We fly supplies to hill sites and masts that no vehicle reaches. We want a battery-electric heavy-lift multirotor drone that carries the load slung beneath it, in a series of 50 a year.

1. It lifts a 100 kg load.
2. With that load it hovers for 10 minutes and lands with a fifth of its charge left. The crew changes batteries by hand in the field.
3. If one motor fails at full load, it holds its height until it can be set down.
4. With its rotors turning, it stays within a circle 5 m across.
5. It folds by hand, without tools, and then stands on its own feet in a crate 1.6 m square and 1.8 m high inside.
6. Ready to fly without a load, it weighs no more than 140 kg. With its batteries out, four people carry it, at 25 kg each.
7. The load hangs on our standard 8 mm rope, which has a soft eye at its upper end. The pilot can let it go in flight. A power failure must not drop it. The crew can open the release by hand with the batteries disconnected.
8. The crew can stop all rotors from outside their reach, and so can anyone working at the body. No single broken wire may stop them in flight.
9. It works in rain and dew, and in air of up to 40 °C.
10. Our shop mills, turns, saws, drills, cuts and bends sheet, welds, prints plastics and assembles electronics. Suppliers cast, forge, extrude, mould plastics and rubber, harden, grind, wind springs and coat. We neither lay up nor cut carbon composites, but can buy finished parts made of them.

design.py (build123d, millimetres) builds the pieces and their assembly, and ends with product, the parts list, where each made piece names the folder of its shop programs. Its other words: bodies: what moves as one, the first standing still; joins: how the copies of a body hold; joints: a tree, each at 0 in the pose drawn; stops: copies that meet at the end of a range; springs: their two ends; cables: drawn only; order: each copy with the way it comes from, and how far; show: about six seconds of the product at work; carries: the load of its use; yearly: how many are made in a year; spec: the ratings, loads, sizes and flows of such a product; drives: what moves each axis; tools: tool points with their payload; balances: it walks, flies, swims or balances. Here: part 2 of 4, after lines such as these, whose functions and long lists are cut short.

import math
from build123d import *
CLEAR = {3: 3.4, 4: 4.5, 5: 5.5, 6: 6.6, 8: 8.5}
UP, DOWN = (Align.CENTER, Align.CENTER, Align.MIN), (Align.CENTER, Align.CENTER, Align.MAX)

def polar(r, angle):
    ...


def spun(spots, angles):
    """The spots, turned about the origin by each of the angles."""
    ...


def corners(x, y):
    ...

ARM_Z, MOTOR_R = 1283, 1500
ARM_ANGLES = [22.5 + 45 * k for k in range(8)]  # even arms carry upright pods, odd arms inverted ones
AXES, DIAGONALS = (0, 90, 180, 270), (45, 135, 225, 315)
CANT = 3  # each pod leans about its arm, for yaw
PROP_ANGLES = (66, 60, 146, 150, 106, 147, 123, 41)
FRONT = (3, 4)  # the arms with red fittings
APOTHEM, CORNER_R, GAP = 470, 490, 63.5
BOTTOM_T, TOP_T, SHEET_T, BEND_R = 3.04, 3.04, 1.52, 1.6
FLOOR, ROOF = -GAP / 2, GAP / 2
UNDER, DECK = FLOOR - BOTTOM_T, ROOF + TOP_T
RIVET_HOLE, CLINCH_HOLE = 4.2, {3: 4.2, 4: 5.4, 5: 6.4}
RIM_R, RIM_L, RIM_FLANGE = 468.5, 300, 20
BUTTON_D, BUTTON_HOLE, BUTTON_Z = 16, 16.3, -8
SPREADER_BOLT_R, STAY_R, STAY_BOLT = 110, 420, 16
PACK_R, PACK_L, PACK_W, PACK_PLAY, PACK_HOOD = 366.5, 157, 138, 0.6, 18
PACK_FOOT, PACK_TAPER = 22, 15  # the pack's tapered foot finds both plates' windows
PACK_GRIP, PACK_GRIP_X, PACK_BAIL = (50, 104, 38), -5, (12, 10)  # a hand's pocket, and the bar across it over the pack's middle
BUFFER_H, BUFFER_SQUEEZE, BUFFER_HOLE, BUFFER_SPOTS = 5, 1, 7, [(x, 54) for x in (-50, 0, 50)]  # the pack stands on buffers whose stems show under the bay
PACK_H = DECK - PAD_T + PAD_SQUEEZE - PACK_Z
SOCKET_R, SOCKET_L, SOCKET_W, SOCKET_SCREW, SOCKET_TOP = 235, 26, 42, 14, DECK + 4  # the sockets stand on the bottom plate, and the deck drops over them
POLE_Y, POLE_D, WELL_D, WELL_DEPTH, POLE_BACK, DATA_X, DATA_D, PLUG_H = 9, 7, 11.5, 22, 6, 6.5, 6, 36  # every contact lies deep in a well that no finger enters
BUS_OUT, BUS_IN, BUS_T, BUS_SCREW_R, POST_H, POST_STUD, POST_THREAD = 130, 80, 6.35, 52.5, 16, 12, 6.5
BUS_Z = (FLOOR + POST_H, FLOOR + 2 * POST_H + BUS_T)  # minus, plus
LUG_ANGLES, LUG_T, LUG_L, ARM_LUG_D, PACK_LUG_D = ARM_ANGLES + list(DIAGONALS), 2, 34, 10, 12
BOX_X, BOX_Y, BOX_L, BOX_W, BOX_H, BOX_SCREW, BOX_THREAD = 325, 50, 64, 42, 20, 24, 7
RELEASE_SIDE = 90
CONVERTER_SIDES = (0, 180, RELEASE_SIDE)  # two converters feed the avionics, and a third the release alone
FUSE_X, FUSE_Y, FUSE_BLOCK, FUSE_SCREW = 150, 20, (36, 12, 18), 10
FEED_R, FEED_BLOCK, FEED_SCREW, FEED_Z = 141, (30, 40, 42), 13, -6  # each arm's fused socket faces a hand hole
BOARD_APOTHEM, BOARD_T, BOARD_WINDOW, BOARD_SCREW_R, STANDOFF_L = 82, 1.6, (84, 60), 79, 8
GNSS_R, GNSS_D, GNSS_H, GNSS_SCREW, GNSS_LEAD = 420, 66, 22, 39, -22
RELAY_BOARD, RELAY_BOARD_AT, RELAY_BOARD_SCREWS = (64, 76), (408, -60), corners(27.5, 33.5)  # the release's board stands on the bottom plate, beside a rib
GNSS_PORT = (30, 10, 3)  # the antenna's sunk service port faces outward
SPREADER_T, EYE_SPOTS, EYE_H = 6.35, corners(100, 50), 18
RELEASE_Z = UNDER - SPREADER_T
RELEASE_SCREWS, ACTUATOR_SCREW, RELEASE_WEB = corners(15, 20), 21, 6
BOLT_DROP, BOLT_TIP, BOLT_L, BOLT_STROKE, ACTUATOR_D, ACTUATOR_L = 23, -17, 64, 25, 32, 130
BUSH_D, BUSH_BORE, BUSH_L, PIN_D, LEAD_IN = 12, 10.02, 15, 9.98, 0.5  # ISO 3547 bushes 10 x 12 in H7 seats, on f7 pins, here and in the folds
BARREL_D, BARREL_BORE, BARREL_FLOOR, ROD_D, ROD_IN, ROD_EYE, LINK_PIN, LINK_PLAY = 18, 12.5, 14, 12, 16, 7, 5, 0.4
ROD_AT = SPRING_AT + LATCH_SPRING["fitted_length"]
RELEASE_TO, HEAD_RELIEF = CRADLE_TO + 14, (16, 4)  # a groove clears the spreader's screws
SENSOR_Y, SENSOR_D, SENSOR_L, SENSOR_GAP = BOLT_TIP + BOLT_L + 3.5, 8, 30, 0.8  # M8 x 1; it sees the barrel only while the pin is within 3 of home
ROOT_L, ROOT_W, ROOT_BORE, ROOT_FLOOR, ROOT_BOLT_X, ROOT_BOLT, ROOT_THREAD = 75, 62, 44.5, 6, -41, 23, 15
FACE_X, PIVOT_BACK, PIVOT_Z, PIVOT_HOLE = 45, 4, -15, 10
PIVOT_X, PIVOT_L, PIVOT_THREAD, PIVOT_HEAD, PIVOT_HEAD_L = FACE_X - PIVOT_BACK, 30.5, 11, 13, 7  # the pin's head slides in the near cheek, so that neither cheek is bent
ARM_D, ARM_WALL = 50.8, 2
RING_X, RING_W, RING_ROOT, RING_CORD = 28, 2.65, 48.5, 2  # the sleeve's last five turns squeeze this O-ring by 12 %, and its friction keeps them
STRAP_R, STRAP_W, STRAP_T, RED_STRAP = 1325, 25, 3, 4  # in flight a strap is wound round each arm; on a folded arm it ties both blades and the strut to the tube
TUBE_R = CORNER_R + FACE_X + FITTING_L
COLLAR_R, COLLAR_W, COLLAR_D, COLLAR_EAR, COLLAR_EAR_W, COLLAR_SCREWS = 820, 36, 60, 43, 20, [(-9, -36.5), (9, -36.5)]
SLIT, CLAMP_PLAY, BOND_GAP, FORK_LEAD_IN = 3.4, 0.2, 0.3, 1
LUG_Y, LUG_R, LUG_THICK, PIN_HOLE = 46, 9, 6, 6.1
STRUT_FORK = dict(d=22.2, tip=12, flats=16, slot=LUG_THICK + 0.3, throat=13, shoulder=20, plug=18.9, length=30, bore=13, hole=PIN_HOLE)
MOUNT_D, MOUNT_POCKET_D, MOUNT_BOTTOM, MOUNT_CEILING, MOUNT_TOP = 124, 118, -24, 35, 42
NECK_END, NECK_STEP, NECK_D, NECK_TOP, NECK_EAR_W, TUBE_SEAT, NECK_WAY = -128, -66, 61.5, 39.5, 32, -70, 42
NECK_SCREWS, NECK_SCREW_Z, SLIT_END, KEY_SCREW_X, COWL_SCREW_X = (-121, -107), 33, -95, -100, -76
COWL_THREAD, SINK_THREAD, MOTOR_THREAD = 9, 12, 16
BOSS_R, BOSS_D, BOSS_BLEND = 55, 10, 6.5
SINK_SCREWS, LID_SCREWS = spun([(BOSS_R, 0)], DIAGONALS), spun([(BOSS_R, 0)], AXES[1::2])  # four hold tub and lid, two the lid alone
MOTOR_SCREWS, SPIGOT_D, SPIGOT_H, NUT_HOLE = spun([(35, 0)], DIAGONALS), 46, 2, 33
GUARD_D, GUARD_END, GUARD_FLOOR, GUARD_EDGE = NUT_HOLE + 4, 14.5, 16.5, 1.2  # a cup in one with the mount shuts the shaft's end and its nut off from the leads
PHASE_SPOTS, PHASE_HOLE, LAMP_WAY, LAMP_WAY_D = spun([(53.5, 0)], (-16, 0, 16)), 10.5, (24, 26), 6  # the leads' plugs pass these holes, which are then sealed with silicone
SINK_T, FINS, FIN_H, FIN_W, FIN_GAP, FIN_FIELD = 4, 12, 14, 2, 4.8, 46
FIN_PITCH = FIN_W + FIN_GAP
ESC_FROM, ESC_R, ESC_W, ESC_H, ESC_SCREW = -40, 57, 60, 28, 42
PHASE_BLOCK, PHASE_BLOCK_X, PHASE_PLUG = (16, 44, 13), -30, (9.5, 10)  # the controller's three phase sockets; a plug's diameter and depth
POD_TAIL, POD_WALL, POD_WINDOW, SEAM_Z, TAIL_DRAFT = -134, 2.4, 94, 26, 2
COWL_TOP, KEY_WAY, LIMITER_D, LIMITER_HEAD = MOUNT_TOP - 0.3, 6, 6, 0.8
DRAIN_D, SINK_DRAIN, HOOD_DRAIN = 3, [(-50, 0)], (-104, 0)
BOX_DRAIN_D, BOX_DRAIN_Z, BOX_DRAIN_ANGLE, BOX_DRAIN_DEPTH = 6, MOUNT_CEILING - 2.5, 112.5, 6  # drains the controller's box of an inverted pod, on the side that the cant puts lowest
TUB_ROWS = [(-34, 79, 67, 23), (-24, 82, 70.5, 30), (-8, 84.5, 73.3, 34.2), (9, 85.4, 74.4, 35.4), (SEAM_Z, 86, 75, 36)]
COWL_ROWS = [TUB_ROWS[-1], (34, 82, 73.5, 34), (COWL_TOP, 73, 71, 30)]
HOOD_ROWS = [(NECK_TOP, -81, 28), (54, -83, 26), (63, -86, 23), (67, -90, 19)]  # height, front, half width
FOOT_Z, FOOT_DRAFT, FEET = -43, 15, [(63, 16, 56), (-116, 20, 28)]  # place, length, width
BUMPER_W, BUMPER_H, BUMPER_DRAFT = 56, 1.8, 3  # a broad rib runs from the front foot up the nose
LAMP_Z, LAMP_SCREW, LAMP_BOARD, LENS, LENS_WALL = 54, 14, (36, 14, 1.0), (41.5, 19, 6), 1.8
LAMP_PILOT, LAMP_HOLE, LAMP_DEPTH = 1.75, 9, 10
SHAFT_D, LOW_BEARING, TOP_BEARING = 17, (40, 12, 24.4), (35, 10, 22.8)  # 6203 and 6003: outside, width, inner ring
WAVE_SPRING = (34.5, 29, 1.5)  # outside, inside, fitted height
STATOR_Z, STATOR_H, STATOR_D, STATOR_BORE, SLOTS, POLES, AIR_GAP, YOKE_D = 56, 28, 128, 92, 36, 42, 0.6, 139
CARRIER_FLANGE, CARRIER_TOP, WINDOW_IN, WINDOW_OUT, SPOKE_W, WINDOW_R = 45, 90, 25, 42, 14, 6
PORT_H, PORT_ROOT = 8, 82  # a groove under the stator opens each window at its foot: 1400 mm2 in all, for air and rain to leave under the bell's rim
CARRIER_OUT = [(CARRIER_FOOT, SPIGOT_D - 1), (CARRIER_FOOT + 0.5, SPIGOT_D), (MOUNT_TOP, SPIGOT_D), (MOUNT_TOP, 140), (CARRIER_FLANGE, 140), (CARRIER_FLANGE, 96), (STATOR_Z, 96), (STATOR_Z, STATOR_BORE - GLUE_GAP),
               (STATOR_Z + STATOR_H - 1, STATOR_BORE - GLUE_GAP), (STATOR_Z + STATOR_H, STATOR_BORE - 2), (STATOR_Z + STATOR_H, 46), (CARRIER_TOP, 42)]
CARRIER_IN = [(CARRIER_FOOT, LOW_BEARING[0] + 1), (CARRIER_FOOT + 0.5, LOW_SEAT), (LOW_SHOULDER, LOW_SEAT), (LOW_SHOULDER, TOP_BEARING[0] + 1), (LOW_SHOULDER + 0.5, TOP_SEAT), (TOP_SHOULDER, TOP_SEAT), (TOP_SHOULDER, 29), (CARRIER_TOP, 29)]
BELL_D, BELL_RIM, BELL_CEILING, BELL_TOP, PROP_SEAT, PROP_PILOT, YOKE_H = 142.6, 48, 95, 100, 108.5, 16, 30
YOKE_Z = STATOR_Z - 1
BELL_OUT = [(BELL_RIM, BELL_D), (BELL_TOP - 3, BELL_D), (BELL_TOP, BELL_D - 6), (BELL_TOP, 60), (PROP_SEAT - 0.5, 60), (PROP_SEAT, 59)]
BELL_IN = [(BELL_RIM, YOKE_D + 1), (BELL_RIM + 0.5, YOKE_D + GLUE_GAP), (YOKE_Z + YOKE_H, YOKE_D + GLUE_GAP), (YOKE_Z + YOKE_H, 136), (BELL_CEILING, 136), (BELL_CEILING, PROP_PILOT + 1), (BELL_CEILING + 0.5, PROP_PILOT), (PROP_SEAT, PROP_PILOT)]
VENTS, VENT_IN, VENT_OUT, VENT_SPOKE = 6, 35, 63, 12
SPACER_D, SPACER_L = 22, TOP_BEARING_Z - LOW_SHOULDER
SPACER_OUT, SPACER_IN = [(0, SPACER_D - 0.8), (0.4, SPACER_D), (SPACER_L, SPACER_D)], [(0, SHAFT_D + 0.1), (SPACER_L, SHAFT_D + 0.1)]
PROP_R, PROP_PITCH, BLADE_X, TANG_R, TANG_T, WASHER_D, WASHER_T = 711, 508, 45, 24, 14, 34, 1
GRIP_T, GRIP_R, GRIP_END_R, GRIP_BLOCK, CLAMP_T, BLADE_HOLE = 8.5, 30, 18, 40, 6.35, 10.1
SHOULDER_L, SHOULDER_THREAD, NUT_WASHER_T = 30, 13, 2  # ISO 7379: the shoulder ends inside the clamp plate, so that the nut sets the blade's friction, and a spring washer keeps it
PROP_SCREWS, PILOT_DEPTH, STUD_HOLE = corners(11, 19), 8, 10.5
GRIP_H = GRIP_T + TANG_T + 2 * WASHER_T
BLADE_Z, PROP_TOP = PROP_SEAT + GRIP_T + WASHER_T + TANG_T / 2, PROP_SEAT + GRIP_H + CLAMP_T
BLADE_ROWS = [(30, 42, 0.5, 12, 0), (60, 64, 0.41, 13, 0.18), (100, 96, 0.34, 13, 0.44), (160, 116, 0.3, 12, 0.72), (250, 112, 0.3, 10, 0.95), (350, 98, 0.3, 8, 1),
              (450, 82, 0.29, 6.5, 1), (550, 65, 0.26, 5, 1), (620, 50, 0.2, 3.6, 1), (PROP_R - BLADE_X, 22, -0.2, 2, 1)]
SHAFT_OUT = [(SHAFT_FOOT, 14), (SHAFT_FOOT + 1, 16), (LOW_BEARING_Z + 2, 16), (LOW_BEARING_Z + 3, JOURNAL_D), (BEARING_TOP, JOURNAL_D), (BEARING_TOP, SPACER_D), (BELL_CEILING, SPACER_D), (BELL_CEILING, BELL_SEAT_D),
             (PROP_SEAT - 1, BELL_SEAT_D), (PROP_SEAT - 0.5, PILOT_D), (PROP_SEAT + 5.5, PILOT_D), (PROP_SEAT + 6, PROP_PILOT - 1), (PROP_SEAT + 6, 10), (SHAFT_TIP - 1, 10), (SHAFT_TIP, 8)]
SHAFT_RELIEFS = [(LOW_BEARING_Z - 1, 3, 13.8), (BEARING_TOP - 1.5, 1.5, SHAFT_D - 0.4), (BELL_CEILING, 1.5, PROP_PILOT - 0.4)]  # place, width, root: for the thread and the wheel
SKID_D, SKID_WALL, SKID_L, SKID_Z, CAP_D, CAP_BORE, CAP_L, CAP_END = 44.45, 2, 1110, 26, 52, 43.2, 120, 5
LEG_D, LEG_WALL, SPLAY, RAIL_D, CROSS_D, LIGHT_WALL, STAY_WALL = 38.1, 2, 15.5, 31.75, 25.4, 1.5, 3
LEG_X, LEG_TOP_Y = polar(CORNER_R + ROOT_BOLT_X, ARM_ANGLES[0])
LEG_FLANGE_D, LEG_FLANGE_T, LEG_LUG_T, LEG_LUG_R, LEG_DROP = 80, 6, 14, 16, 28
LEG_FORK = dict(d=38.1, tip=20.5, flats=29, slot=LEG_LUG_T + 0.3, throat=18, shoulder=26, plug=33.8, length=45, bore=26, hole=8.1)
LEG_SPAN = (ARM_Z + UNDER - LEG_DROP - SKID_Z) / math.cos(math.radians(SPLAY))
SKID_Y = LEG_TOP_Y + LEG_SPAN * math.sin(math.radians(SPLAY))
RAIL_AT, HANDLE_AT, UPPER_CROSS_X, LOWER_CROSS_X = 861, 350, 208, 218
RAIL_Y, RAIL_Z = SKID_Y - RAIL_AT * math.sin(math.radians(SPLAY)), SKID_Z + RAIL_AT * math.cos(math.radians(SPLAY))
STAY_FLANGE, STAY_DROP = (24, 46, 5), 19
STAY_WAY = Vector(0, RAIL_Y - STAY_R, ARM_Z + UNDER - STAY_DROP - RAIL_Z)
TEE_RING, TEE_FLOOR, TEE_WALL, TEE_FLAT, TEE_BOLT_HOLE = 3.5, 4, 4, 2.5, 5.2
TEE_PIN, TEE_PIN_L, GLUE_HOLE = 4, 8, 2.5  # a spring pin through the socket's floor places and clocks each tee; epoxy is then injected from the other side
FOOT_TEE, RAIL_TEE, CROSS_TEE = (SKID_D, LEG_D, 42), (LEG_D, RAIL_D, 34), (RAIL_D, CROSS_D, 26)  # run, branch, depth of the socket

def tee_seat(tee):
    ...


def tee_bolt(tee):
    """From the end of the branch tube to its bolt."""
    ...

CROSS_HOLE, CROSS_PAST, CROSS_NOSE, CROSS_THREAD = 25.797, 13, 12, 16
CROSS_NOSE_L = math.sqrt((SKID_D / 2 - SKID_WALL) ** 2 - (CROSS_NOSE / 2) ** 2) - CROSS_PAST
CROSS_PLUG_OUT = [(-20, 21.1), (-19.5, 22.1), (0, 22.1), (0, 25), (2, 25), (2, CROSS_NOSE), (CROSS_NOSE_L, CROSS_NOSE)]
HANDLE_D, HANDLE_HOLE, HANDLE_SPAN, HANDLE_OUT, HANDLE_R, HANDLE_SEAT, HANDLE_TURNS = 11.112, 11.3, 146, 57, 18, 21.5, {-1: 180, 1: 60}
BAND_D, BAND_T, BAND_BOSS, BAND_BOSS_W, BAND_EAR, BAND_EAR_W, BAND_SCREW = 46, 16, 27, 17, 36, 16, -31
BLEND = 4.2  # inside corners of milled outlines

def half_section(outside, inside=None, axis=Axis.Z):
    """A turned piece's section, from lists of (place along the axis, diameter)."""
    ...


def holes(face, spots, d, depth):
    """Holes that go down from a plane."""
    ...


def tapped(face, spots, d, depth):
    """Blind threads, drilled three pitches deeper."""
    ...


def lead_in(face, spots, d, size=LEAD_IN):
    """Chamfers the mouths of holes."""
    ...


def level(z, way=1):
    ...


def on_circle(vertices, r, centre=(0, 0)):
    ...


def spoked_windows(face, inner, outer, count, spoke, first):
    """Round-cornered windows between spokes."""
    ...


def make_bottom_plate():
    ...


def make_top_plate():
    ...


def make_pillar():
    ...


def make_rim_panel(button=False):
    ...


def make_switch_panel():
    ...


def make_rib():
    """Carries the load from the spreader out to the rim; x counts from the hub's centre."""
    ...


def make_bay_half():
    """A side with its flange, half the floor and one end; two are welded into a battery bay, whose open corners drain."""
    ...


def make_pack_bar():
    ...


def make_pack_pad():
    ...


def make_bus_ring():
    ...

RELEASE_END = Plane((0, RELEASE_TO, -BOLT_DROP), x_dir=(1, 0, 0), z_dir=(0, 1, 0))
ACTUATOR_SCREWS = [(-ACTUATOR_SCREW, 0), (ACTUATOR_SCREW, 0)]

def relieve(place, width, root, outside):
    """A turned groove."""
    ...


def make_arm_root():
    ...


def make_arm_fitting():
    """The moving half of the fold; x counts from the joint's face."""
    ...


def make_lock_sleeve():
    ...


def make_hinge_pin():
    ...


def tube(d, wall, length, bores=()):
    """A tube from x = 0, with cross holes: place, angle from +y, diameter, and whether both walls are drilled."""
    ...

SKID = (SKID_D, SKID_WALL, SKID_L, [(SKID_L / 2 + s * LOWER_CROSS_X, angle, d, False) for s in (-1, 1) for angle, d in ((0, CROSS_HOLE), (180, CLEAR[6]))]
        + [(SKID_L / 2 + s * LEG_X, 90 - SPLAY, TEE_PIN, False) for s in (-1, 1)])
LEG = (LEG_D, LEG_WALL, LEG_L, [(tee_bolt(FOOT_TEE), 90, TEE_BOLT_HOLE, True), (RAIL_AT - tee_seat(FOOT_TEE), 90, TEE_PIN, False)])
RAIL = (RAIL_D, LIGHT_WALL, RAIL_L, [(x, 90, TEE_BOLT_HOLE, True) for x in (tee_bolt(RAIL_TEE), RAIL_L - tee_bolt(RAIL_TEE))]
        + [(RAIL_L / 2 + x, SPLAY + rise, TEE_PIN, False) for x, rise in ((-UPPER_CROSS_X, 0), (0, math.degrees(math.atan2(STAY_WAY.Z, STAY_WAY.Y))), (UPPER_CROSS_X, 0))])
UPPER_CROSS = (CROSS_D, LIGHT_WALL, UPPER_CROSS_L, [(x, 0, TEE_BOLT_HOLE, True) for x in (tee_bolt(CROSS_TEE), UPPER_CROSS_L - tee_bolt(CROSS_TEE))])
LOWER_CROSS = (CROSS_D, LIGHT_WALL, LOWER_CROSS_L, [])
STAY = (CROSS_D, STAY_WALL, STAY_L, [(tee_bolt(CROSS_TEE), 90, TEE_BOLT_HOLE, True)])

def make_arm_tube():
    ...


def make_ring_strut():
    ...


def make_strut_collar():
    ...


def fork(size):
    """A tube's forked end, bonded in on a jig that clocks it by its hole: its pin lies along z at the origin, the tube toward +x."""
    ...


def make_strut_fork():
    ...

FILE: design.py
# Pods

def make_motor_mount():
    """Clamps the arm, carries the motor, and houses the potted controller."""
    with BuildPart() as mount:
        with BuildSketch(level(MOUNT_BOTTOM)) as plan:
            Circle(MOUNT_D / 2)
            with Locations((NECK_STEP / 2, 0)):
                Rectangle(-NECK_STEP, NECK_D)
            fillet([v for v in on_circle(plan.vertices(), MOUNT_D / 2) if v.X < 0], 10)
        extrude(amount=NECK_TOP - MOUNT_BOTTOM)
        with Locations((0, 0, NECK_TOP)):
            Cylinder(MOUNT_D / 2, MOUNT_TOP - NECK_TOP, align=UP)
        with BuildSketch(Plane.YZ.offset(NECK_END)) as neck:
            Circle(NECK_D / 2)
            with Locations((0, NECK_TOP / 2)):
                Rectangle(NECK_EAR_W, NECK_TOP)
            fillet([v for v in on_circle(neck.vertices(), NECK_D / 2) if v.Y > 1], 7.5)
        extrude(amount=NECK_STEP - NECK_END)
        with BuildSketch(level(MOUNT_BOTTOM)) as pocket:
            Circle(MOUNT_POCKET_D / 2)
            with Locations(*SINK_SCREWS, *LID_SCREWS):
                Circle(BOSS_D / 2, mode=Mode.SUBTRACT)
            fillet([v for v in on_circle(pocket.vertices(), MOUNT_POCKET_D / 2) if abs(v.Y) > 1], BOSS_BLEND)
        extrude(amount=MOUNT_CEILING - MOUNT_BOTTOM, mode=Mode.SUBTRACT)
        revolve(half_section([(GUARD_END, GUARD_D - 2 * GUARD_EDGE), (GUARD_END + GUARD_EDGE, GUARD_D), (MOUNT_CEILING, GUARD_D)]), Axis.Z)
        holes(Plane.YZ.offset(TUBE_SEAT), [(0, 0)], ARM_D + CLAMP_PLAY, TUBE_SEAT - NECK_END)
        holes(Plane.YZ.offset(-50), [(0, 0)], NECK_WAY, 25)
        holes(Plane.YZ.offset(-48), [LAMP_WAY], LAMP_WAY_D, -48 - NECK_STEP)
        holes(Plane.YZ.rotated((0, 0, BOX_DRAIN_ANGLE)).offset(MOUNT_D / 2), [(0, BOX_DRAIN_Z)], BOX_DRAIN_D, BOX_DRAIN_DEPTH)
        with BuildSketch():
            with Locations((SLIT_END - 25, 0)):
                SlotOverall(50, SLIT)
        extrude(amount=NECK_TOP, mode=Mode.SUBTRACT)
        clamp = [(x, NECK_SCREW_Z) for x in NECK_SCREWS]
        holes(Plane.XZ.offset(NECK_EAR_W / 2), clamp, CLEAR[5], NECK_EAR_W / 2)
        holes(Plane.XZ, clamp, 5, NECK_EAR_W / 2)
        holes(Plane.XZ, [(KEY_SCREW_X, 0)], 5, NECK_D)
        tapped(level(NECK_TOP), [(COWL_SCREW_X, 0)], 4, COWL_THREAD)
        tapped(level(MOUNT_BOTTOM, -1), SINK_SCREWS + LID_SCREWS, 4, SINK_THREAD)
        holes(level(MOUNT_TOP), [(0, 0)], SPIGOT_D + 0.1, SPIGOT_H)
        holes(level(MOUNT_TOP), [(0, 0)], NUT_HOLE, MOUNT_TOP - GUARD_FLOOR)
        holes(level(GUARD_FLOOR), [(0, 0)], DRAIN_D, GUARD_FLOOR - GUARD_END)
        for spots, d in ((MOTOR_SCREWS, CLEAR[6]), (PHASE_SPOTS, PHASE_HOLE)):
            holes(level(MOUNT_TOP), spots, d, MOUNT_TOP - MOUNT_CEILING)
    return mount.part


ESC_SCREWS = [(0, -ESC_SCREW), (0, ESC_SCREW)]


def make_heat_sink():
    """The lid of the controller's box; its inner face lies at z = 0."""
    with BuildPart() as sink:
        Cylinder(MOUNT_D / 2, SINK_T, align=DOWN)
        with BuildSketch(level(-SINK_T)):
            with GridLocations(0, FIN_PITCH, 1, FINS):
                Rectangle(MOUNT_D, FIN_W)
            Circle(FIN_FIELD, mode=Mode.INTERSECT)
        extrude(amount=-FIN_H)
        holes(level(0), SINK_SCREWS + LID_SCREWS, CLEAR[4], SINK_T)
        holes(level(0), ESC_SCREWS, 4, SINK_T)
        holes(level(0), SINK_DRAIN, DRAIN_D, SINK_T)
    return sink.part


def pod_section(row, inset=0):
    """The pod's plan at one height: round about the motor, flowing into the neck."""
    z, nose, half, neck = row[0], *(v - inset for v in row[1:])
    side = [(POD_TAIL - 7, neck), (-105, neck + 0.1 * (half - neck)), (-70, neck + 0.42 * (half - neck)), polar(half, 120), (0, half)]
    side += [(nose * c, half * s) for c, s in (polar(1, a) for a in (60, 30))]
    with BuildSketch(level(z)) as section:
        with BuildLine():
            Spline(*side, (nose, 0), *[(x, -y) for x, y in side[::-1]], tangents=((1, 0), (-1, 0)))
            Line((side[0][0], -neck), side[0])
        make_face()
    return section.sketch


def tail_face(way, inset=0):
    """The pod's end at the arm, drafted up (1) or down (-1) from the seam."""
    ahead, up = polar(1, -way * TAIL_DRAFT)
    return Plane((POD_TAIL + inset, 0, SEAM_Z), x_dir=(0, -1, 0), z_dir=(-ahead, 0, -up))


def pod_form(rows, way, inset=0):
    with BuildPart() as form:
        loft([pod_section(row, inset) for row in rows])
        split(bisect_by=tail_face(way, inset), keep=Keep.BOTTOM)
    return form.part


def pod_foot(x, length, width, top, inset):
    with BuildPart() as foot:
        with BuildSketch(level(FOOT_Z + inset)):
            with Locations((x, 0)):
                RectangleRounded(length - 2 * inset, width - 2 * inset, length / 2 - inset - 1)
        extrude(amount=top - FOOT_Z - inset, taper=-FOOT_DRAFT)
    return foot.part


def bumper_form(inset=0):
    floor, top = TUB_ROWS[0][0], TUB_ROWS[-1][0]
    half = [BUMPER_W / 2 - inset + (z - floor) * math.tan(math.radians(BUMPER_DRAFT)) for z in (floor - 1, top + 1)]
    with BuildPart() as form:
        add(pod_form(TUB_ROWS, -1, inset - BUMPER_H))
        with BuildSketch(Plane.YZ):
            Polygon((half[0], floor - 1), (half[1], top + 1), (-half[1], top + 1), (-half[0], floor - 1), align=None)
        extrude(amount=MOUNT_D, mode=Mode.INTERSECT)
    return form.part


def tub_form():
    with BuildPart() as form:
        add(pod_form(TUB_ROWS, -1))
        add(bumper_form())
        for foot in FEET:
            add(pod_foot(*foot, TUB_ROWS[0][0], 0))
    return form.part


def make_pod_tub():
    floor, seat, slot = TUB_ROWS[0][0], MOUNT_BOTTOM - SINK_T, ARM_D / 2 + 0.6
    with BuildPart() as tub:
        add(tub_form())
        with BuildPart(mode=Mode.SUBTRACT):
            add(pod_form(TUB_ROWS, -1, POD_WALL))
            add(bumper_form(POD_WALL))
            split(bisect_by=level(floor + POD_WALL))
        for foot in FEET:
            add(pod_foot(*foot, floor + POD_WALL, POD_WALL), mode=Mode.SUBTRACT)
        with Locations(level(floor + POD_WALL)), Locations(*SINK_SCREWS):
            Cone(5.6, 5.4, seat - floor - POD_WALL, align=UP)
        with Locations(level(floor)), Locations(*SINK_SCREWS):
            Cone(LIMITER_D / 2 + 0.2, LIMITER_D / 2 + 0.3, seat - floor, align=UP, mode=Mode.SUBTRACT)
        with Locations(level(FOOT_Z)), Locations(*[(foot[0], 0) for foot in FEET]):
            Cone(DRAIN_D / 2, DRAIN_D / 2 + 0.1, POD_WALL, align=UP, mode=Mode.SUBTRACT)
        with Locations(level(floor)):
            Cone(POD_WINDOW / 2, POD_WINDOW / 2 + 0.1, POD_WALL, align=UP, mode=Mode.SUBTRACT)
        side = polar(slot, -TAIL_DRAFT)
        mouth = side[0] + (SEAM_Z - side[1]) * math.tan(math.radians(TAIL_DRAFT))
        with BuildSketch(Plane.YZ.offset(POD_TAIL)):
            with BuildLine():
                ThreePointArc((-side[0], side[1]), (0, -slot), side)
                Polyline(side, (mouth, SEAM_Z), (-mouth, SEAM_Z), (-side[0], side[1]))
            make_face()
        extrude(amount=2 * POD_WALL, mode=Mode.SUBTRACT)
    return tub.part


def hood_form(inset, bottom):
    with BuildPart() as form:
        for n, (z, front, half) in enumerate(HOOD_ROWS):
            with BuildSketch(level(z - inset * n / (len(HOOD_ROWS) - 1) if n else bottom)):
                with Locations((front - inset - 50, 0)):
                    RectangleRounded(100, 2 * (half - inset), 12 - inset)
        loft()
        split(bisect_by=tail_face(1, inset), keep=Keep.BOTTOM)
    return form.part


def cowl_form():
    with BuildPart() as form:
        add(pod_form(COWL_ROWS, 1))
        add(hood_form(0, NECK_TOP))
    return form.part


LAMP_FACE = tail_face(1).shift_origin(tail_face(1).from_local_coords((0, LAMP_Z - SEAM_Z, 0)))
LAMP_SCREWS, KEY_WAY_FROM = [(-LAMP_SCREW, 0), (LAMP_SCREW, 0)], 42


def make_pod_cowl(drilled=True):
    """The pod's shoulder, with the lamp's hood; the lamp's holes, the drain and the ways for the clamp's key are drilled after moulding."""
    rib_z = LAMP_Z - 3
    with BuildPart() as cowl:
        add(cowl_form())
        with BuildPart(mode=Mode.SUBTRACT):
            with BuildPart():
                add(pod_form(COWL_ROWS, 1, POD_WALL))
                split(bisect_by=level(NECK_TOP), keep=Keep.BOTTOM)
            add(hood_form(POD_WALL, NECK_TOP))
            with BuildSketch(level(rib_z)):
                with Locations(*[(POD_TAIL + 5.5, y) for y, _ in LAMP_SCREWS]):
                    Rectangle(7, 4.5)
            extrude(amount=HOOD_ROWS[-1][0] - rib_z, taper=-0.8, mode=Mode.SUBTRACT)
        holes(level(COWL_TOP), [(COWL_SCREW_X, 0)], CLEAR[4], COWL_TOP - NECK_TOP)
        with Locations(level(NECK_TOP)):
            Cone(MOUNT_D / 2 + 0.5, MOUNT_D / 2 + 0.4, COWL_TOP - NECK_TOP, align=UP, mode=Mode.SUBTRACT)
        if drilled:
            holes(LAMP_FACE, LAMP_SCREWS, LAMP_PILOT, LAMP_DEPTH)
            holes(LAMP_FACE, [(0, 0)], LAMP_HOLE, LAMP_DEPTH)
            holes(level(HOOD_ROWS[-1][0]), [HOOD_DRAIN], DRAIN_D, 2 * POD_WALL)
            holes(Plane.XZ.offset(KEY_WAY_FROM), [(x, NECK_SCREW_Z) for x in NECK_SCREWS], KEY_WAY, KEY_WAY_FROM)
    return cowl.part


def make_lamp_board():
    with BuildPart() as board:
        Box(*LAMP_BOARD, align=UP)
        holes(level(LAMP_BOARD[2]), LAMP_SCREWS, 2.5, LAMP_BOARD[2])
    return board.part


def lens_form(inset=0):
    with BuildPart() as form:
        with BuildSketch():
            RectangleRounded(LENS[0] - 2 * inset, LENS[1] - 2 * inset, 3.2 - inset)
        extrude(amount=LENS[2] - inset, taper=3)
        fillet(form.edges().group_by(Axis.Z)[-1], 2.4 - inset)
    return form.part


def make_lamp_lens():
    """Its two bosses press the board onto the hood."""
    with BuildPart() as lens:
        add(lens_form())
        add(lens_form(LENS_WALL), mode=Mode.SUBTRACT)
        with Locations(level(LAMP_BOARD[2])), Locations(*LAMP_SCREWS):
            Cone(2.3, 2.45, LENS[2] - LENS_WALL - LAMP_BOARD[2], align=UP)
        with Locations(*LAMP_SCREWS):
            Cone(1.35, 1.25, LENS[2], align=UP, mode=Mode.SUBTRACT)
    return lens.part


# Motors and propellers

def make_stator_carrier():
    top = STATOR_Z + STATOR_H
    with BuildPart() as carrier:
        revolve(half_section(CARRIER_OUT, CARRIER_IN), Axis.Z)
        relieve(CARRIER_FLANGE, PORT_H, PORT_ROOT, STATOR_D)
        extrude(spoked_windows(level(top), WINDOW_IN, WINDOW_OUT, 4, SPOKE_W, DIAGONALS[0]), CARRIER_FLANGE - top, dir=(0, 0, 1), mode=Mode.SUBTRACT)
        tapped(level(MOUNT_TOP, -1), MOTOR_SCREWS, 6, MOTOR_THREAD)
        holes(level(CARRIER_FLANGE), PHASE_SPOTS, PHASE_HOLE, CARRIER_FLANGE - MOUNT_TOP)
    return carrier.part


def make_motor_bell():
    with BuildPart() as bell:
        revolve(half_section(BELL_OUT, BELL_IN), Axis.Z)
        extrude(spoked_windows(level(BELL_CEILING), VENT_IN, VENT_OUT, VENTS, VENT_SPOKE, 0), BELL_TOP - BELL_CEILING, dir=(0, 0, 1), mode=Mode.SUBTRACT)
        holes(level(PROP_SEAT), PROP_SCREWS, 6, PROP_SEAT - BELL_CEILING)
    return bell.part


def make_motor_shaft():
    with BuildPart() as shaft:
        revolve(half_section(SHAFT_OUT), Axis.Z)
        for relief in SHAFT_RELIEFS:
            relieve(*relief, SPACER_D)
    return shaft.part


def make_bearing_spacer():
    with BuildPart() as spacer:
        revolve(half_section(SPACER_OUT, SPACER_IN), Axis.Z)
    return spacer.part


BLADE_SPOTS = [(-BLADE_X, 0), (BLADE_X, 0)]


def grip_outline():
    slant = math.degrees(math.acos((GRIP_R - GRIP_END_R) / BLADE_X))
    (ax, ay), (bx, by) = polar(GRIP_R, slant), polar(GRIP_END_R, slant)
    with BuildSketch() as outline:
        with BuildLine():
            for s in (1, -1):
                ThreePointArc((s * ax, s * ay), (0, s * GRIP_R), (-s * ax, s * ay))
                ThreePointArc((s * (BLADE_X + bx), by), (s * (BLADE_X + GRIP_END_R), 0), (s * (BLADE_X + bx), -by))
                for t in (1, -1):
                    Line((s * ax, t * ay), (s * (BLADE_X + bx), t * by))
        make_face()
    return outline.sketch


def make_propeller_hub():
    """The block in the middle spaces the clamp plate and stops the folded blades."""
    with BuildPart() as hub:
        extrude(grip_outline(), GRIP_H, dir=(0, 0, 1))
        with Locations(*[(s * (GRIP_BLOCK / 2 + GRIP_R), 0, GRIP_T) for s in (-1, 1)]):
            Box(2 * GRIP_R, 2 * GRIP_R, GRIP_H, align=UP, mode=Mode.SUBTRACT)
        for spots, d in ((PROP_SCREWS, CLEAR[6]), (BLADE_SPOTS, BLADE_HOLE), ([(0, 0)], STUD_HOLE)):
            holes(level(GRIP_H), spots, d, GRIP_H)
        holes(level(0, -1), [(0, 0)], PROP_PILOT, PILOT_DEPTH)
    return hub.part


def make_blade_clamp():
    with BuildPart() as plate:
        extrude(grip_outline(), CLAMP_T, dir=(0, 0, 1))
        for spots, d in ((PROP_SCREWS, CLEAR[6]), (BLADE_SPOTS, BLADE_HOLE), ([(0, 0)], STUD_HOLE)):
            holes(level(CLAMP_T), spots, d, CLAMP_T)
    return plate.part


def blade(hand):
    """A folding blade along +x from its bolt. It leads toward -y; hand 1 blows toward -z, hand -1 toward +z."""
    stations = (0.03, 0.12, 0.3, 0.55, 0.8)
    with BuildPart() as part:
        for x, chord, ahead, thick, share in BLADE_ROWS:
            twist = share * math.degrees(math.atan(PROP_PITCH / (2 * math.pi * (x + BLADE_X))))
            half = [thick * (1.48 * math.sqrt(u) - 0.63 * u - 1.76 * u ** 2 + 1.42 * u ** 3 - 0.5 * u ** 4) for u in stations]
            arch = [0.14 * share * chord * u * (1 - u) for u in stations]
            upper, lower = ([((u - ahead) * chord, a + s * h) for u, a, h in zip(stations, arch, half)] for s in (1, -1))
            rim = [((1 - ahead) * chord, 0.3), *upper[::-1], (-ahead * chord, 0), *lower, ((1 - ahead) * chord, -0.3)]
            rim = [(u, hand * v) for u, v in spun(rim, [-twist])]
            with BuildSketch(Plane.YZ.offset(x)):
                with BuildLine():
                    Spline(*rim)
                    Line(rim[-1], rim[0])
                make_face()
        loft()
        with BuildSketch():
            Circle(TANG_R)
            Polygon((0, -TANG_R), (32, -TANG_R), (46, -14), (46, 14), (32, TANG_R), (0, TANG_R), align=None)
        extrude(amount=TANG_T / 2, both=True)
        holes(level(TANG_T / 2), [(0, 0)], BLADE_HOLE, TANG_T)
    return part.part


def make_upper_blade():
    return blade(1)


def make_lower_blade():
    return blade(-1)


def make_stator():
    # The windings are drawn as blocks
    with BuildPart() as stator:
        with BuildSketch(level(STATOR_Z)):
            Circle(STATOR_D / 2)
            Circle(STATOR_BORE / 2, mode=Mode.SUBTRACT)
            with PolarLocations(STATOR_D / 2, SLOTS, 180 / SLOTS):
                Rectangle(5, 2, mode=Mode.SUBTRACT)
        extrude(amount=STATOR_H)
        with BuildSketch(level(STATOR_Z - 5)):
            with PolarLocations(55, SLOTS):
                Rectangle(12, 7.6)
        extrude(amount=STATOR_H + 10)
    return stator.part


def make_magnet_ring():
    inside = STATOR_D / 2 + AIR_GAP
    with BuildPart() as ring:
        with BuildSketch(level(YOKE_Z)):
            Circle(YOKE_D / 2)
            Circle(inside, mode=Mode.SUBTRACT)
            with PolarLocations(inside, POLES):
                Rectangle(5, 2, mode=Mode.SUBTRACT)
        extrude(amount=YOKE_H)
    return ring.part


def make_speed_controller():
    with BuildPart() as esc:
        with BuildSketch():
            with Locations((ESC_FROM, 0)):
                Rectangle(2 * ESC_R, ESC_W, align=(Align.MIN, Align.CENTER))
            Circle(ESC_R, mode=Mode.INTERSECT)
        extrude(amount=ESC_H)
        with BuildSketch():
            SlotCenterToCenter(2 * ESC_SCREW, 14, rotation=90)
        extrude(amount=4)
        holes(level(4), ESC_SCREWS, CLEAR[4], 4)
        with Locations((PHASE_BLOCK_X, 0, ESC_H)):
            Box(*PHASE_BLOCK, align=UP)
        holes(Plane.YZ.offset(PHASE_BLOCK_X + PHASE_BLOCK[0] / 2), [(y, ESC_H + PHASE_BLOCK[2] / 2) for _, y in PHASE_SPOTS], *PHASE_PLUG)
    return esc.part


# Landing gear

def tee(size):
    """The run lies along x and is pinned and bonded; the branch stands in the socket along z and is bolted."""
    run, branch, depth = size
    ring, socket, width, seat = run / 2 + TEE_RING, branch / 2 + TEE_WALL, branch + 2 * TEE_FLAT, tee_seat(size)
    touch = polar(ring, math.degrees(math.atan2(seat, socket) - math.acos(ring / math.hypot(socket, seat))))
    with BuildPart() as part:
        with BuildSketch(Plane.YZ):
            with BuildLine():
                ThreePointArc((-touch[0], touch[1]), (0, -ring), touch)
                Polyline(touch, (socket, seat), (-socket, seat), (-touch[0], touch[1]))
            make_face()
            Circle((run + BOND_GAP) / 2, mode=Mode.SUBTRACT)
        extrude(amount=width / 2, both=True)
        with BuildSketch(level(seat)):
            Circle(socket)
            Rectangle(width, 2 * socket + 2, mode=Mode.INTERSECT)
            Circle((branch + CLAMP_PLAY) / 2, mode=Mode.SUBTRACT)
        extrude(amount=depth)
        holes(Plane.YZ.offset(width / 2), [(0, seat + tee_bolt(size))], TEE_BOLT_HOLE, width)
        holes(level(seat), [(0, 0)], TEE_PIN, seat)
        holes(level(0), [(0, 0)], GLUE_HOLE, ring)
        lead_in(level(seat + depth), [(0, 0)], branch + CLAMP_PLAY)
        for s in (1, -1):
            lead_in(Plane((s * width / 2, 0, 0), z_dir=(s, 0, 0)), [(0, 0)], run + BOND_GAP)
    return part.part


def make_foot_tee():
    return tee(FOOT_TEE)


def make_rail_tee():
    return tee(RAIL_TEE)


def make_cross_tee():
    return tee(CROSS_TEE)


def make_skid():
    return tube(*SKID)


def make_leg():
    return tube(*LEG)


def make_rail():
    return tube(*RAIL)


def make_upper_cross_tube():
    return tube(*UPPER_CROSS)


def make_lower_cross_tube():
    return tube(*LOWER_CROSS)


def make_stay():
    return tube(*STAY)


def make_leg_fork():
    return fork(LEG_FORK)

def make_cross_plug():
    with BuildPart() as plug:
        revolve(half_section(CROSS_PLUG_OUT), Axis.Z)
        tapped(level(CROSS_NOSE_L), [(0, 0)], 6, CROSS_THREAD)
    return plug.part


def hanging_lug(top, drop, r, thick, hole):
    """A round-ended lug below z = top, with its pin along x."""
    with BuildSketch(Plane.YZ) as lug:
        with Locations((0, -drop)):
            Circle(r)
            Rectangle(2 * r, drop + top, align=(Align.CENTER, Align.MIN))
            Circle(hole / 2, mode=Mode.SUBTRACT)
    extrude(lug.sketch, thick / 2, both=True)


def leg_mount_spots(hand):
    return spun(corners(ROOT_BOLT, ROOT_BOLT), [hand * ARM_ANGLES[0]])


def leg_mount(hand):
    """Shares the four lower screws of an arm root."""
    with BuildPart() as mount:
        Cylinder(LEG_FLANGE_D / 2, LEG_FLANGE_T, align=DOWN)
        hanging_lug(-LEG_FLANGE_T, LEG_DROP, LEG_LUG_R, LEG_LUG_T, LEG_FORK["hole"])
        holes(level(0), leg_mount_spots(hand), CLEAR[6], LEG_FLANGE_T)
    return mount.part


def make_left_leg_mount():
    return leg_mount(1)


def make_right_leg_mount():
    return leg_mount(-1)


def make_stay_mount():
    with BuildPart() as mount:
        with BuildSketch():
            RectangleRounded(*STAY_FLANGE[:2], 4)
        extrude(amount=-STAY_FLANGE[2])
        hanging_lug(-STAY_FLANGE[2], STAY_DROP, LUG_R, LUG_THICK, PIN_HOLE)
        holes(level(0), [(0, -STAY_BOLT), (0, STAY_BOLT)], CLEAR[5], STAY_FLANGE[2])
    return mount.part


def make_handle():
    z = HANDLE_SPAN / 2
    with BuildPart() as handle:
        with BuildLine(Plane.XZ) as path:
            FilletPolyline((HANDLE_SEAT, -z), (HANDLE_OUT, -z), (HANDLE_OUT, z), (HANDLE_SEAT, z), radius=HANDLE_R)
        with BuildSketch(Plane((HANDLE_SEAT, 0, -z), z_dir=(1, 0, 0))):
            Circle(HANDLE_D / 2)
        sweep(path=path.line)
    return handle.part


def make_handle_collar():
    with BuildPart() as collar:
        with BuildSketch() as outline:
            Circle(BAND_D / 2)
            RectangleRounded(BAND_BOSS, BAND_BOSS_W, 1, align=(Align.MIN, Align.CENTER))
            RectangleRounded(BAND_EAR, BAND_EAR_W, 2, align=(Align.MAX, Align.CENTER))
            fillet(on_circle(outline.vertices(), BAND_D / 2), BLEND)
            Circle((LEG_D + CLAMP_PLAY) / 2, mode=Mode.SUBTRACT)
            Rectangle(BAND_EAR, SLIT, align=(Align.MAX, Align.CENTER), mode=Mode.SUBTRACT)
        extrude(amount=BAND_T / 2, both=True)
        holes(Plane.YZ.offset(BAND_BOSS), [(0, 0)], HANDLE_HOLE, BAND_BOSS)
        holes(Plane.XZ.offset(BAND_EAR_W / 2), [(BAND_SCREW, 0)], CLEAR[4], BAND_EAR_W / 2)
        holes(Plane.XZ, [(BAND_SCREW, 0)], 4, BAND_EAR_W / 2)
    return collar.part


# Bought parts

def turned(outside, inside=None):
    with BuildPart() as part:
        revolve(half_section(outside, inside), Axis.Z)
    return part.part


def ring(outer, inner, height):
    return turned([(0, outer), (height, outer)], [(0, inner), (height, inner)])


def bearing_rings(outside, width, shoulder):
    # The row of balls is drawn as a bead of the outer ring that runs in the inner ring's race
    race = [(0.35 * width, shoulder), (0.35 * width, shoulder - 1.2), (0.65 * width, shoulder - 1.2), (0.65 * width, shoulder)]
    row = [(z - math.copysign(0.03, z - width / 2), d + 0.4) for z, d in race]
    return (turned([(0, outside), (width, outside)], [(0, shoulder + 0.4), *row, (width, shoulder + 0.4)]),
            turned([(0, shoulder), *race, (width, shoulder)], [(0, SHAFT_D), (width, SHAFT_D)]))


def screw(d, length, head, key):
    with BuildPart() as part:
        revolve(half_section([(-length, d - 0.8), (0.4 - length, d), (0, d), *head]), Axis.Z)
        with BuildSketch(level(head[-1][0])):
            RegularPolygon(key / 2, 6, major_radius=False)
        extrude(amount=-0.55 * head[-1][0], mode=Mode.SUBTRACT)
    return part.part


def cap_screw(d, length):
    """ISO 4762."""
    across, key = {3: (5.5, 2.5), 4: (7, 3), 5: (8.5, 4), 6: (10, 5), 8: (13, 6)}[d]
    return screw(d, length, [(0, across), (0.9 * d, across), (d, 0.9 * across)], key)


def button_screw(d, length):
    """ISO 7380."""
    across, key = {3: (5.7, 2), 4: (7.6, 2.5), 5: (9.5, 3), 6: (10.5, 4), 8: (14, 5)}[d]
    return screw(d, length, [(0, across), (0.08 * d, across), (0.3 * d, 0.85 * across), (0.55 * d, 1.3 * key)], key)


def make_blade_bolt():
    """ISO 7379, 10 x 30."""
    end = -SHOULDER_L - SHOULDER_THREAD
    with BuildPart() as bolt:
        revolve(half_section([(end, 7), (end + 0.5, 8), (-SHOULDER_L, 8), (-SHOULDER_L, 10), (0, 10), (0, 16), (6.4, 16), (7, 14.8)]), Axis.Z)
        with BuildSketch(level(7)):
            RegularPolygon(2.5, 6, major_radius=False)
        extrude(amount=-4.2, mode=Mode.SUBTRACT)
    return bolt.part


def nut(d, thin=False):
    """ISO 7040 with its nylon ring, or the thin nut ISO 4035."""
    flats, high, total = ({6: (10, 3, 3), 8: (13, 4, 4), 16: (24, 8, 8)} if thin else {5: (8, 4.7, 6.2), 6: (10, 5.2, 7), 8: (13, 6.8, 9.2), 10: (16, 8.4, 11.4), 16: (24, 14.8, 19.6)})[d]
    with BuildPart() as part:
        with BuildSketch():
            RegularPolygon(flats / 2, 6, major_radius=False)
        extrude(amount=high)
        Cylinder(0.44 * flats, total, align=UP)
        holes(level(total), [(0, 0)], d, total)
    return part.part


def clinch_nut(d):
    across = {4: 7.9, 5: 8.7}[d]
    return turned([(-0.9, CLINCH_HOLE[d]), (0, CLINCH_HOLE[d]), (0, across), (2, across)], [(-0.9, d), (2, d)])


def torus(bore, cord):
    with BuildPart() as part:
        Torus((bore + cord) / 2, cord / 2)
    return part.part


def make_eye_bolt():
    """M8 with a long shank and the head of DIN 580; the eye looks along x."""
    with BuildPart() as bolt:
        revolve(half_section([(-20, 8), (0, 8), (0, 20), (3, 20), (6, 12)]), Axis.Z)
        with Locations(Plane((0, 0, EYE_H), x_dir=(0, 0, 1), z_dir=(1, 0, 0))):
            Torus(14, 4, rotation=(0, 0, 90))
    return bolt.part


def make_load_hook():
    # The screw gate is drawn shut and in one with the body
    with BuildPart() as hook:
        with BuildSketch():
            SlotOverall(110, 56, align=(Align.MIN, Align.CENTER))
            with Locations((55, 0)):
                SlotOverall(90, 36, mode=Mode.SUBTRACT)
        extrude(amount=10)
        fillet(hook.edges().filter_by(Axis.Z, reverse=True), 4)
    return hook.part


def make_pack():
    with BuildPart() as pack:
        with BuildSketch(level(PACK_FOOT)) as plan:
            RectangleRounded(PACK_L, PACK_W, 8)
        extrude(amount=PACK_H - PACK_FOOT)
        extrude(plan.sketch, -PACK_FOOT, taper=PACK_TAPER)
        with BuildSketch(level(PACK_H)):
            with Locations((PACK_L / 2 - 30, 0)):
                RectangleRounded(52, PACK_W - 16, 8)
        extrude(amount=PACK_HOOD, taper=10)
        with Locations((PACK_L / 2 - 20, 36, PACK_H + PACK_HOOD)):
            Cylinder(7, 1.5, align=UP)  # its power button
        with Locations((PACK_GRIP_X, 0, PACK_H)):
            Box(*PACK_GRIP, align=DOWN, mode=Mode.SUBTRACT)
        with BuildSketch(Plane.XZ):
            with Locations((0, PACK_H - PACK_BAIL[1] / 2)):
                RectangleRounded(*PACK_BAIL, 4)
        extrude(amount=PACK_GRIP[1] / 2, both=True)
    return pack.part


POLES_AT = [(0, -POLE_Y), (0, POLE_Y)]


def wells(face):
    """A socket's two shrouded pins, and the well of its data contacts, which keys the plug."""
    holes(face, POLES_AT, WELL_D, WELL_DEPTH)
    holes(face, [(DATA_X, 0)], DATA_D, WELL_DEPTH / 2)
    with Locations(face.offset(-WELL_DEPTH)), Locations(*POLES_AT):
        Cylinder(POLE_D / 2, WELL_DEPTH - POLE_BACK, align=UP)


def make_pack_socket():
    with BuildPart() as socket:
        with BuildSketch():
            RectangleRounded(SOCKET_L, SOCKET_W, 3)
        extrude(amount=SOCKET_TOP - FLOOR)
        chamfer(socket.edges().group_by(Axis.Z)[-1], 1.5)
        wells(level(SOCKET_TOP - FLOOR))
        holes(level(0, -1), [(0, -SOCKET_SCREW), (0, SOCKET_SCREW)], 4, BOX_THREAD)
    return socket.part


FEED_FACE = Plane((FEED_BLOCK[0] / 2, 0, FEED_Z - FLOOR), x_dir=(0, 0, -1), z_dir=(1, 0, 0))


def make_arm_socket():
    """The arm's fuse lies inside."""
    with BuildPart() as socket:
        with BuildSketch():
            RectangleRounded(*FEED_BLOCK[:2], 2)
        extrude(amount=FEED_BLOCK[2])
        wells(FEED_FACE)
        holes(level(0, -1), [(0, -FEED_SCREW), (0, FEED_SCREW)], 4, BOX_THREAD)
    return socket.part


def make_power_plug():
    """Its contacts are female, and lie deep in two insulating barrels."""
    with BuildPart() as plug:
        with BuildSketch():
            RectangleRounded(22, 36, 7)
        extrude(amount=PLUG_H)
        with Locations(*POLES_AT):
            Cylinder(WELL_D / 2 - 0.1, WELL_DEPTH - 1, align=DOWN)
        with Locations((DATA_X, 0)):
            Cylinder(DATA_D / 2 - 0.1, WELL_DEPTH / 2 - 1, align=DOWN)
        holes(level(1 - POLE_BACK), POLES_AT, POLE_D, WELL_DEPTH)
    return plug.part


def cable_lug(d):
    """d: over the barrel's shrink sleeve."""
    with BuildPart() as lug:
        with BuildSketch():
            with Locations((8, 0)):
                SlotCenterToCenter(16, d + 2)
        extrude(amount=LUG_T)
        with BuildSketch(Plane.YZ.offset(LUG_L)):
            with Locations((0, d / 2)):
                Circle(d / 2 - 0.2)
        extrude(amount=15 - LUG_L)
        holes(level(LUG_T), [(0, 0)], 5.3, LUG_T)
    return lug.part


def bus_post(stud):
    with BuildPart() as post:
        with BuildSketch():
            RegularPolygon(6, 6, major_radius=False)
        extrude(amount=POST_H)
        holes(level(POST_H), [(0, 0)], 5, POST_THREAD)
        if stud:
            Cylinder(2.5, POST_STUD, align=DOWN)
        else:
            holes(level(0, -1), [(0, 0)], 5, POST_THREAD)
    return post.part


def make_cased_unit():
    """The finned case of a converter or of the radio."""
    with BuildPart() as unit:
        with BuildSketch():
            RectangleRounded(BOX_L, BOX_W, 3)
        extrude(amount=BOX_H)
        with Locations((0, 0, BOX_H)), GridLocations(0, 7, 1, 5):
            Box(BOX_L - 12, 3, 3, align=DOWN, mode=Mode.SUBTRACT)
        holes(level(0, -1), [(-BOX_SCREW, 0), (BOX_SCREW, 0)], 4, BOX_THREAD)
    return unit.part


def make_fuse_holder():
    with BuildPart() as holder:
        with BuildSketch():
            RectangleRounded(*FUSE_BLOCK[:2], 2)
        extrude(amount=FUSE_BLOCK[2])
        holes(level(0, -1), [(-FUSE_SCREW, 0), (FUSE_SCREW, 0)], 4, BOX_THREAD)
    return holder.part


def rounded_block(length, width, height, r):
    with BuildPart() as block:
        with BuildSketch():
            RectangleRounded(length, width, r)
        extrude(amount=height)
    return block.part


def make_gnss_antenna():
    with BuildPart() as antenna:
        Cylinder(GNSS_D / 2, GNSS_H, align=UP)
        fillet(antenna.edges().group_by(Axis.Z)[-1], 9)
        with BuildSketch():
            SlotCenterToCenter(2 * GNSS_SCREW, 12, rotation=90)
        extrude(amount=4)
        holes(level(4), [(0, -GNSS_SCREW), (0, GNSS_SCREW)], CLEAR[4], 4)
        with BuildSketch(Plane.YZ.offset(GNSS_D / 2 - 2 * GNSS_PORT[2])):
            with Locations((0, GNSS_PORT[1] / 2 + 2)):
                RectangleRounded(*GNSS_PORT)
        extrude(amount=GNSS_D / 2, mode=Mode.SUBTRACT)
    return antenna.part


ROD_OUT = RELEASE_TO - BOLT_TIP - ROD_AT


def make_actuator_case():
    with BuildPart() as case:
        Cylinder(ACTUATOR_D / 2, ACTUATOR_L, align=UP)
        with BuildSketch():
            SlotCenterToCenter(2 * ACTUATOR_SCREW, 11)
        extrude(amount=4)
        holes(level(4), ACTUATOR_SCREWS, CLEAR[4], 4)
        holes(level(20 + BOLT_STROKE), [(0, 0)], ROD_D + 0.1, 20 + BOLT_STROKE)
    return case.part


def make_actuator_rod():
    with BuildPart() as rod:
        revolve(half_section([(-ROD_OUT, ROD_D - 0.4), (0.2 - ROD_OUT, ROD_D), (20, ROD_D)]), Axis.Z)
        holes(Plane.XZ.offset(ROD_D), [(0, ROD_EYE - ROD_OUT)], LINK_PIN, 2 * ROD_D)
    return rod.part


# Places

def on(point, way=(0, 0, 1), x=None):
    """A place whose z axis points along way."""
    return Plane(point, z_dir=way, x_dir=x).location if x else Plane(point, z_dir=way).location


def spread(frames, spots, z=0, way=1):
    return [frame * level(z, way).location * Pos(x, y * way) for frame in frames for x, y in spots]


def point(frame, *p):
    return [round(v, 3) for v in (frame * Pos(*p)).position]


def heading(frame, *v):
    return [round(c, 5) for c in ((frame * Pos(*v)).position - frame.position).normalized()]


HUB, WORLD = Pos(0, 0, ARM_Z), Pos(0, 0, 0)
SIDES = [HUB * Rot(0, 0, a) for a in range(0, 360, 45)]
RIBS, BAYS = SIDES[::2], SIDES[1::2]  # the rim panels at the ribs carry the stop buttons
ARMS = [HUB * Rot(0, 0, a) for a in ARM_ANGLES]
REAR = [k for k in range(8) if k not in FRONT]
ROOTS, TUBES, COLLARS = ([arm * Pos(r, 0, 0) for arm in ARMS] for r in (CORNER_R, TUBE_R, COLLAR_R))
HINGES = [root * on((PIVOT_X, 0, PIVOT_Z), (0, 1, 0), (1, 0, 0)) for root in ROOTS]
STRUT_ANGLE = 90 + ARM_ANGLES[0]
STRUTS = [collar * Pos(0, LUG_Y, 0) * Rot(0, 0, STRUT_ANGLE) for collar in COLLARS]
PODS = [arm * Pos(MOTOR_R, 0, 0) * Rot(180 + CANT if k % 2 else -CANT, 0, 0) for k, arm in enumerate(ARMS)]
PROP_TURNS = [(PROP_ANGLES[k] - ARM_ANGLES[k]) * (-1) ** k for k in range(8)]
PROPS = [pod * Rot(0, 0, turn) for pod, turn in zip(PODS, PROP_TURNS)]
BLADES = [prop * Rot(0, 0, a) * Pos(BLADE_X, 0, BLADE_Z) for prop in PROPS for a in (0, 180)]
LAMPS = [pod * LAMP_FACE.location for pod in PODS]
HALVES = [Rot(0, 0, a) for a in (0, 180)]
SKIDS = [half * Pos(0, -SKID_Y, SKID_Z) for half in HALVES]
LEGS = [skid * Pos(s * LEG_X, 0, 0) * Rot(-SPLAY, 0, 0) for skid in SKIDS for s in (-1, 1)]
LEG_TOPS = [leg * on((0, 0, LEG_SPAN), (s, 0, 0), (0, 0, -1)) for leg, s in zip(LEGS, (-1, 1) * 2)]
LEG_ARMS = (4, 7, 0, 3)
HANDLES = [leg * Pos(0, 0, HANDLE_AT) * Rot(0, 0, HANDLE_TURNS[s]) for leg, s in zip(LEGS, (-1, 1) * 2)]
BANDS = [handle * Pos(0, 0, s * HANDLE_SPAN / 2) for handle in HANDLES for s in (-1, 1)]
RAIL_TEES = [leg * on((0, 0, RAIL_AT), (-s, 0, 0), (0, 0, 1)) for leg, s in zip(LEGS, (-1, 1) * 2)]
STAY_TEES = [half * on((0, -RAIL_Y, RAIL_Z), STAY_WAY, (1, 0, 0)) for half in HALVES]
STAY_TOPS = [place * on((0, 0, STAY_WAY.length), (1, 0, 0), (0, 0, -1)) for place in STAY_TEES]
CROSS_TEES = [half * on((s * UPPER_CROSS_X, -RAIL_Y, RAIL_Z), (0, 1, 0), (1, 0, 0)) for half in HALVES for s in (-1, 1)] + STAY_TEES
CROSS_ENDS = [skid * on((s * LOWER_CROSS_X, -CROSS_PAST, 0), (0, -1, 0)) for skid in SKIDS for s in (-1, 1)]
UPRIGHT = on((0, 0, 0), (1, 0, 0), (0, 0, 1))  # stands a tube up
RELEASE = HUB * Pos(0, 0, RELEASE_Z)
ACTUATOR = RELEASE * RELEASE_END.location
LATCH = ACTUATOR * Pos(0, 0, -ROD_OUT - ROD_AT)
SENSOR = RELEASE * on((BARREL_D / 2 + SENSOR_GAP, SENSOR_Y, -BOLT_DROP), (1, 0, 0), (0, 1, 0))
SUPPLIES = [HUB * Rot(0, 0, a) for a in CONVERTER_SIDES]
RELAYS = HUB * Rot(0, 0, RELEASE_SIDE) * Pos(*RELAY_BOARD_AT, UNDER + STANDOFF_L)
BUTTONS = [side * on((RIM_R, 0, BUTTON_Z), (1, 0, 0)) for side in RIBS]
EYES = [RELEASE * on((x, y, 0), (0, 0, -1), (-y, x, 0)) for x, y in EYE_SPOTS]  # each leg of the bridle pulls in its eye's plane
ARM_LUGS, PACK_LUGS = ([frame * Pos(BUS_SCREW_R, 0, z + BUS_T) for z in BUS_Z for frame in frames] for frames in (ARMS, BAYS))
GNSS = [side * Pos(GNSS_R, 0, DECK) for side in RIBS[1::2]]
SOCKETS, FEEDS = [bay * Pos(SOCKET_R, 0, FLOOR) for bay in BAYS], [arm * Pos(FEED_R, 0, FLOOR) for arm in ARMS]
STRAPS = [arm * on((STRAP_R - STRAP_W / 2, 0, 0), (1, 0, 0)) for arm in ARMS]
HOOK = Pos(-2050, 960, 0) * Rot(0, 0, 215)


def bolted(tees, size):
    """Where the heads and the nuts of the tees' bolts lie."""
    half, z = size[1] / 2 + TEE_FLAT, tee_seat(size) + tee_bolt(size)
    return [[place * on((s * half, 0, z), (s, 0, 0)) for place in tees] for s in (1, -1)]


FOOT_BOLTS, RAIL_BOLTS, CROSS_BOLTS = bolted(LEGS, FOOT_TEE), bolted(RAIL_TEES, RAIL_TEE), bolted(CROSS_TEES, CROSS_TEE)
TEE_FLOORS = [place * Pos(0, 0, tee_seat(size)) for tees, size in ((LEGS, FOOT_TEE), (RAIL_TEES, RAIL_TEE), (CROSS_TEES, CROSS_TEE)) for place in tees]
FLIP = Rot(180, 0, 0)

if __name__ == "__main__":
    bottom_plate, top_plate, rim_panel, switch_panel, rib, bay = make_bottom_plate(), make_top_plate(), make_rim_panel(), make_switch_panel(), make_rib(), make_bay_half()
    root, fitting, sleeve, arm_tube, collar, strut, strut_fork = make_arm_root(), make_arm_fitting(), make_lock_sleeve(), make_arm_tube(), make_strut_collar(), make_ring_strut(), make_strut_fork()
    mount, sink, tub, cowl, lamp, lens, esc = make_motor_mount(), make_heat_sink(), make_pod_tub(), make_pod_cowl(), make_lamp_board(), make_lamp_lens(), make_speed_controller()
    carrier, bell, shaft, spacer, stator, magnets = make_stator_carrier(), make_motor_bell(), make_motor_shaft(), make_bearing_spacer(), make_stator(), make_magnet_ring()
    grip, blade_clamp, upper_blade, lower_blade = make_propeller_hub(), make_blade_clamp(), make_upper_blade(), make_lower_blade()
    skid, leg, rail, upper_cross, lower_cross, stay = make_skid(), make_leg(), make_rail(), make_upper_cross_tube(), make_lower_cross_tube(), make_stay()
    foot_tee, rail_tee, cross_tee, leg_fork, cross_plug, handle, band = make_foot_tee(), make_rail_tee(), make_cross_tee(), make_leg_fork(), make_cross_plug(), make_handle(), make_handle_collar()
    left_mount, right_mount, stay_mount = make_left_leg_mount(), make_right_leg_mount(), make_stay_mount()
    pack, pack_bar, pack_pad, socket, plug, bus_ring, pillar = make_pack(), make_pack_bar(), make_pack_pad(), make_pack_socket(), make_power_plug(), make_bus_ring(), make_pillar()
    lower_post, upper_post, arm_lug, pack_lug = bus_post(False), bus_post(True), cable_lug(ARM_LUG_D), cable_lug(PACK_LUG_D)
    unit, fuse_holder, gnss, eye_bolt, blade_bolt = make_cased_unit(), make_fuse_holder(), make_gnss_antenna(), make_eye_bolt(), make_blade_bolt()
    cap = {size: cap_screw(*size) for size in ((4, 8), (4, 10), (4, 12), (4, 16), (5, 20), (5, 30), (5, 40), (5, 45), (5, 50), (6, 14), (6, 20), (6, 25), (6, 40), (8, 40))}
    button = {size: button_screw(*size) for size in ((3, 6), (4, 8), (4, 10), (4, 12), (4, 20), (5, 8), (5, 12), (5, 16), (6, 12), (6, 14), (8, 16))}
    nuts, thin_nuts, clinch = {d: nut(d) for d in (5, 6, 8, 10, 16)}, {d: nut(d, True) for d in (6, 8, 16)}, {d: clinch_nut(d) for d in CLINCH_HOLE if d > 3}
    grip_length = BOTTOM_T + SHEET_T
    rivet = turned([(-grip_length - 2.4, 2), (-grip_length - 1.4, 5.6), (-grip_length, 7), (-grip_length, 4), (0, 4), (0, 7), (1.4, 5.6), (2.4, 2)])
    lens_screw = turned([(-13, 0.6), (-11.2, 2.2), (0, 2.2), (0, 4.2), (1.1, 4.2), (1.8, 2.8)])
    thumb_screw = turned([(-12, 5), (0, 5), (0, 10), (7, 10), (7, 20), (11, 20)])
    hinge_pin, arm_socket, strap, tee_pin = make_hinge_pin(), make_arm_socket(), ring(ARM_D + 2 * STRAP_T, ARM_D, STRAP_W), ring(TEE_PIN, 2.4, TEE_PIN_L)
    wave_spring = ring(*WAVE_SPRING)  # its waves aren't drawn
    buffer = turned([(-SHEET_T - 5, 5), (-SHEET_T - 1, 10), (-SHEET_T, 10), (-SHEET_T, BUFFER_HOLE), (0, BUFFER_HOLE), (0, 16), (BUFFER_H, 14)])
    strut_pin = turned([(-STRUT_FORK["flats"] - 6, 4.5), (-STRUT_FORK["flats"] - 5, 6), (0, 6), (0, 13), (3, 13), (5, 9), (10, 9), (12, 14), (14, 14), (14, 5), (17, 5)])
    bush, o_ring, washer, standoff = ring(BUSH_D + 0.04, BUSH_BORE, BUSH_L), torus(RING_ROOT, RING_CORD), ring(WASHER_D, 10.2, WASHER_T), ring(CLINCH_HOLE[3], 3, STANDOFF_L)
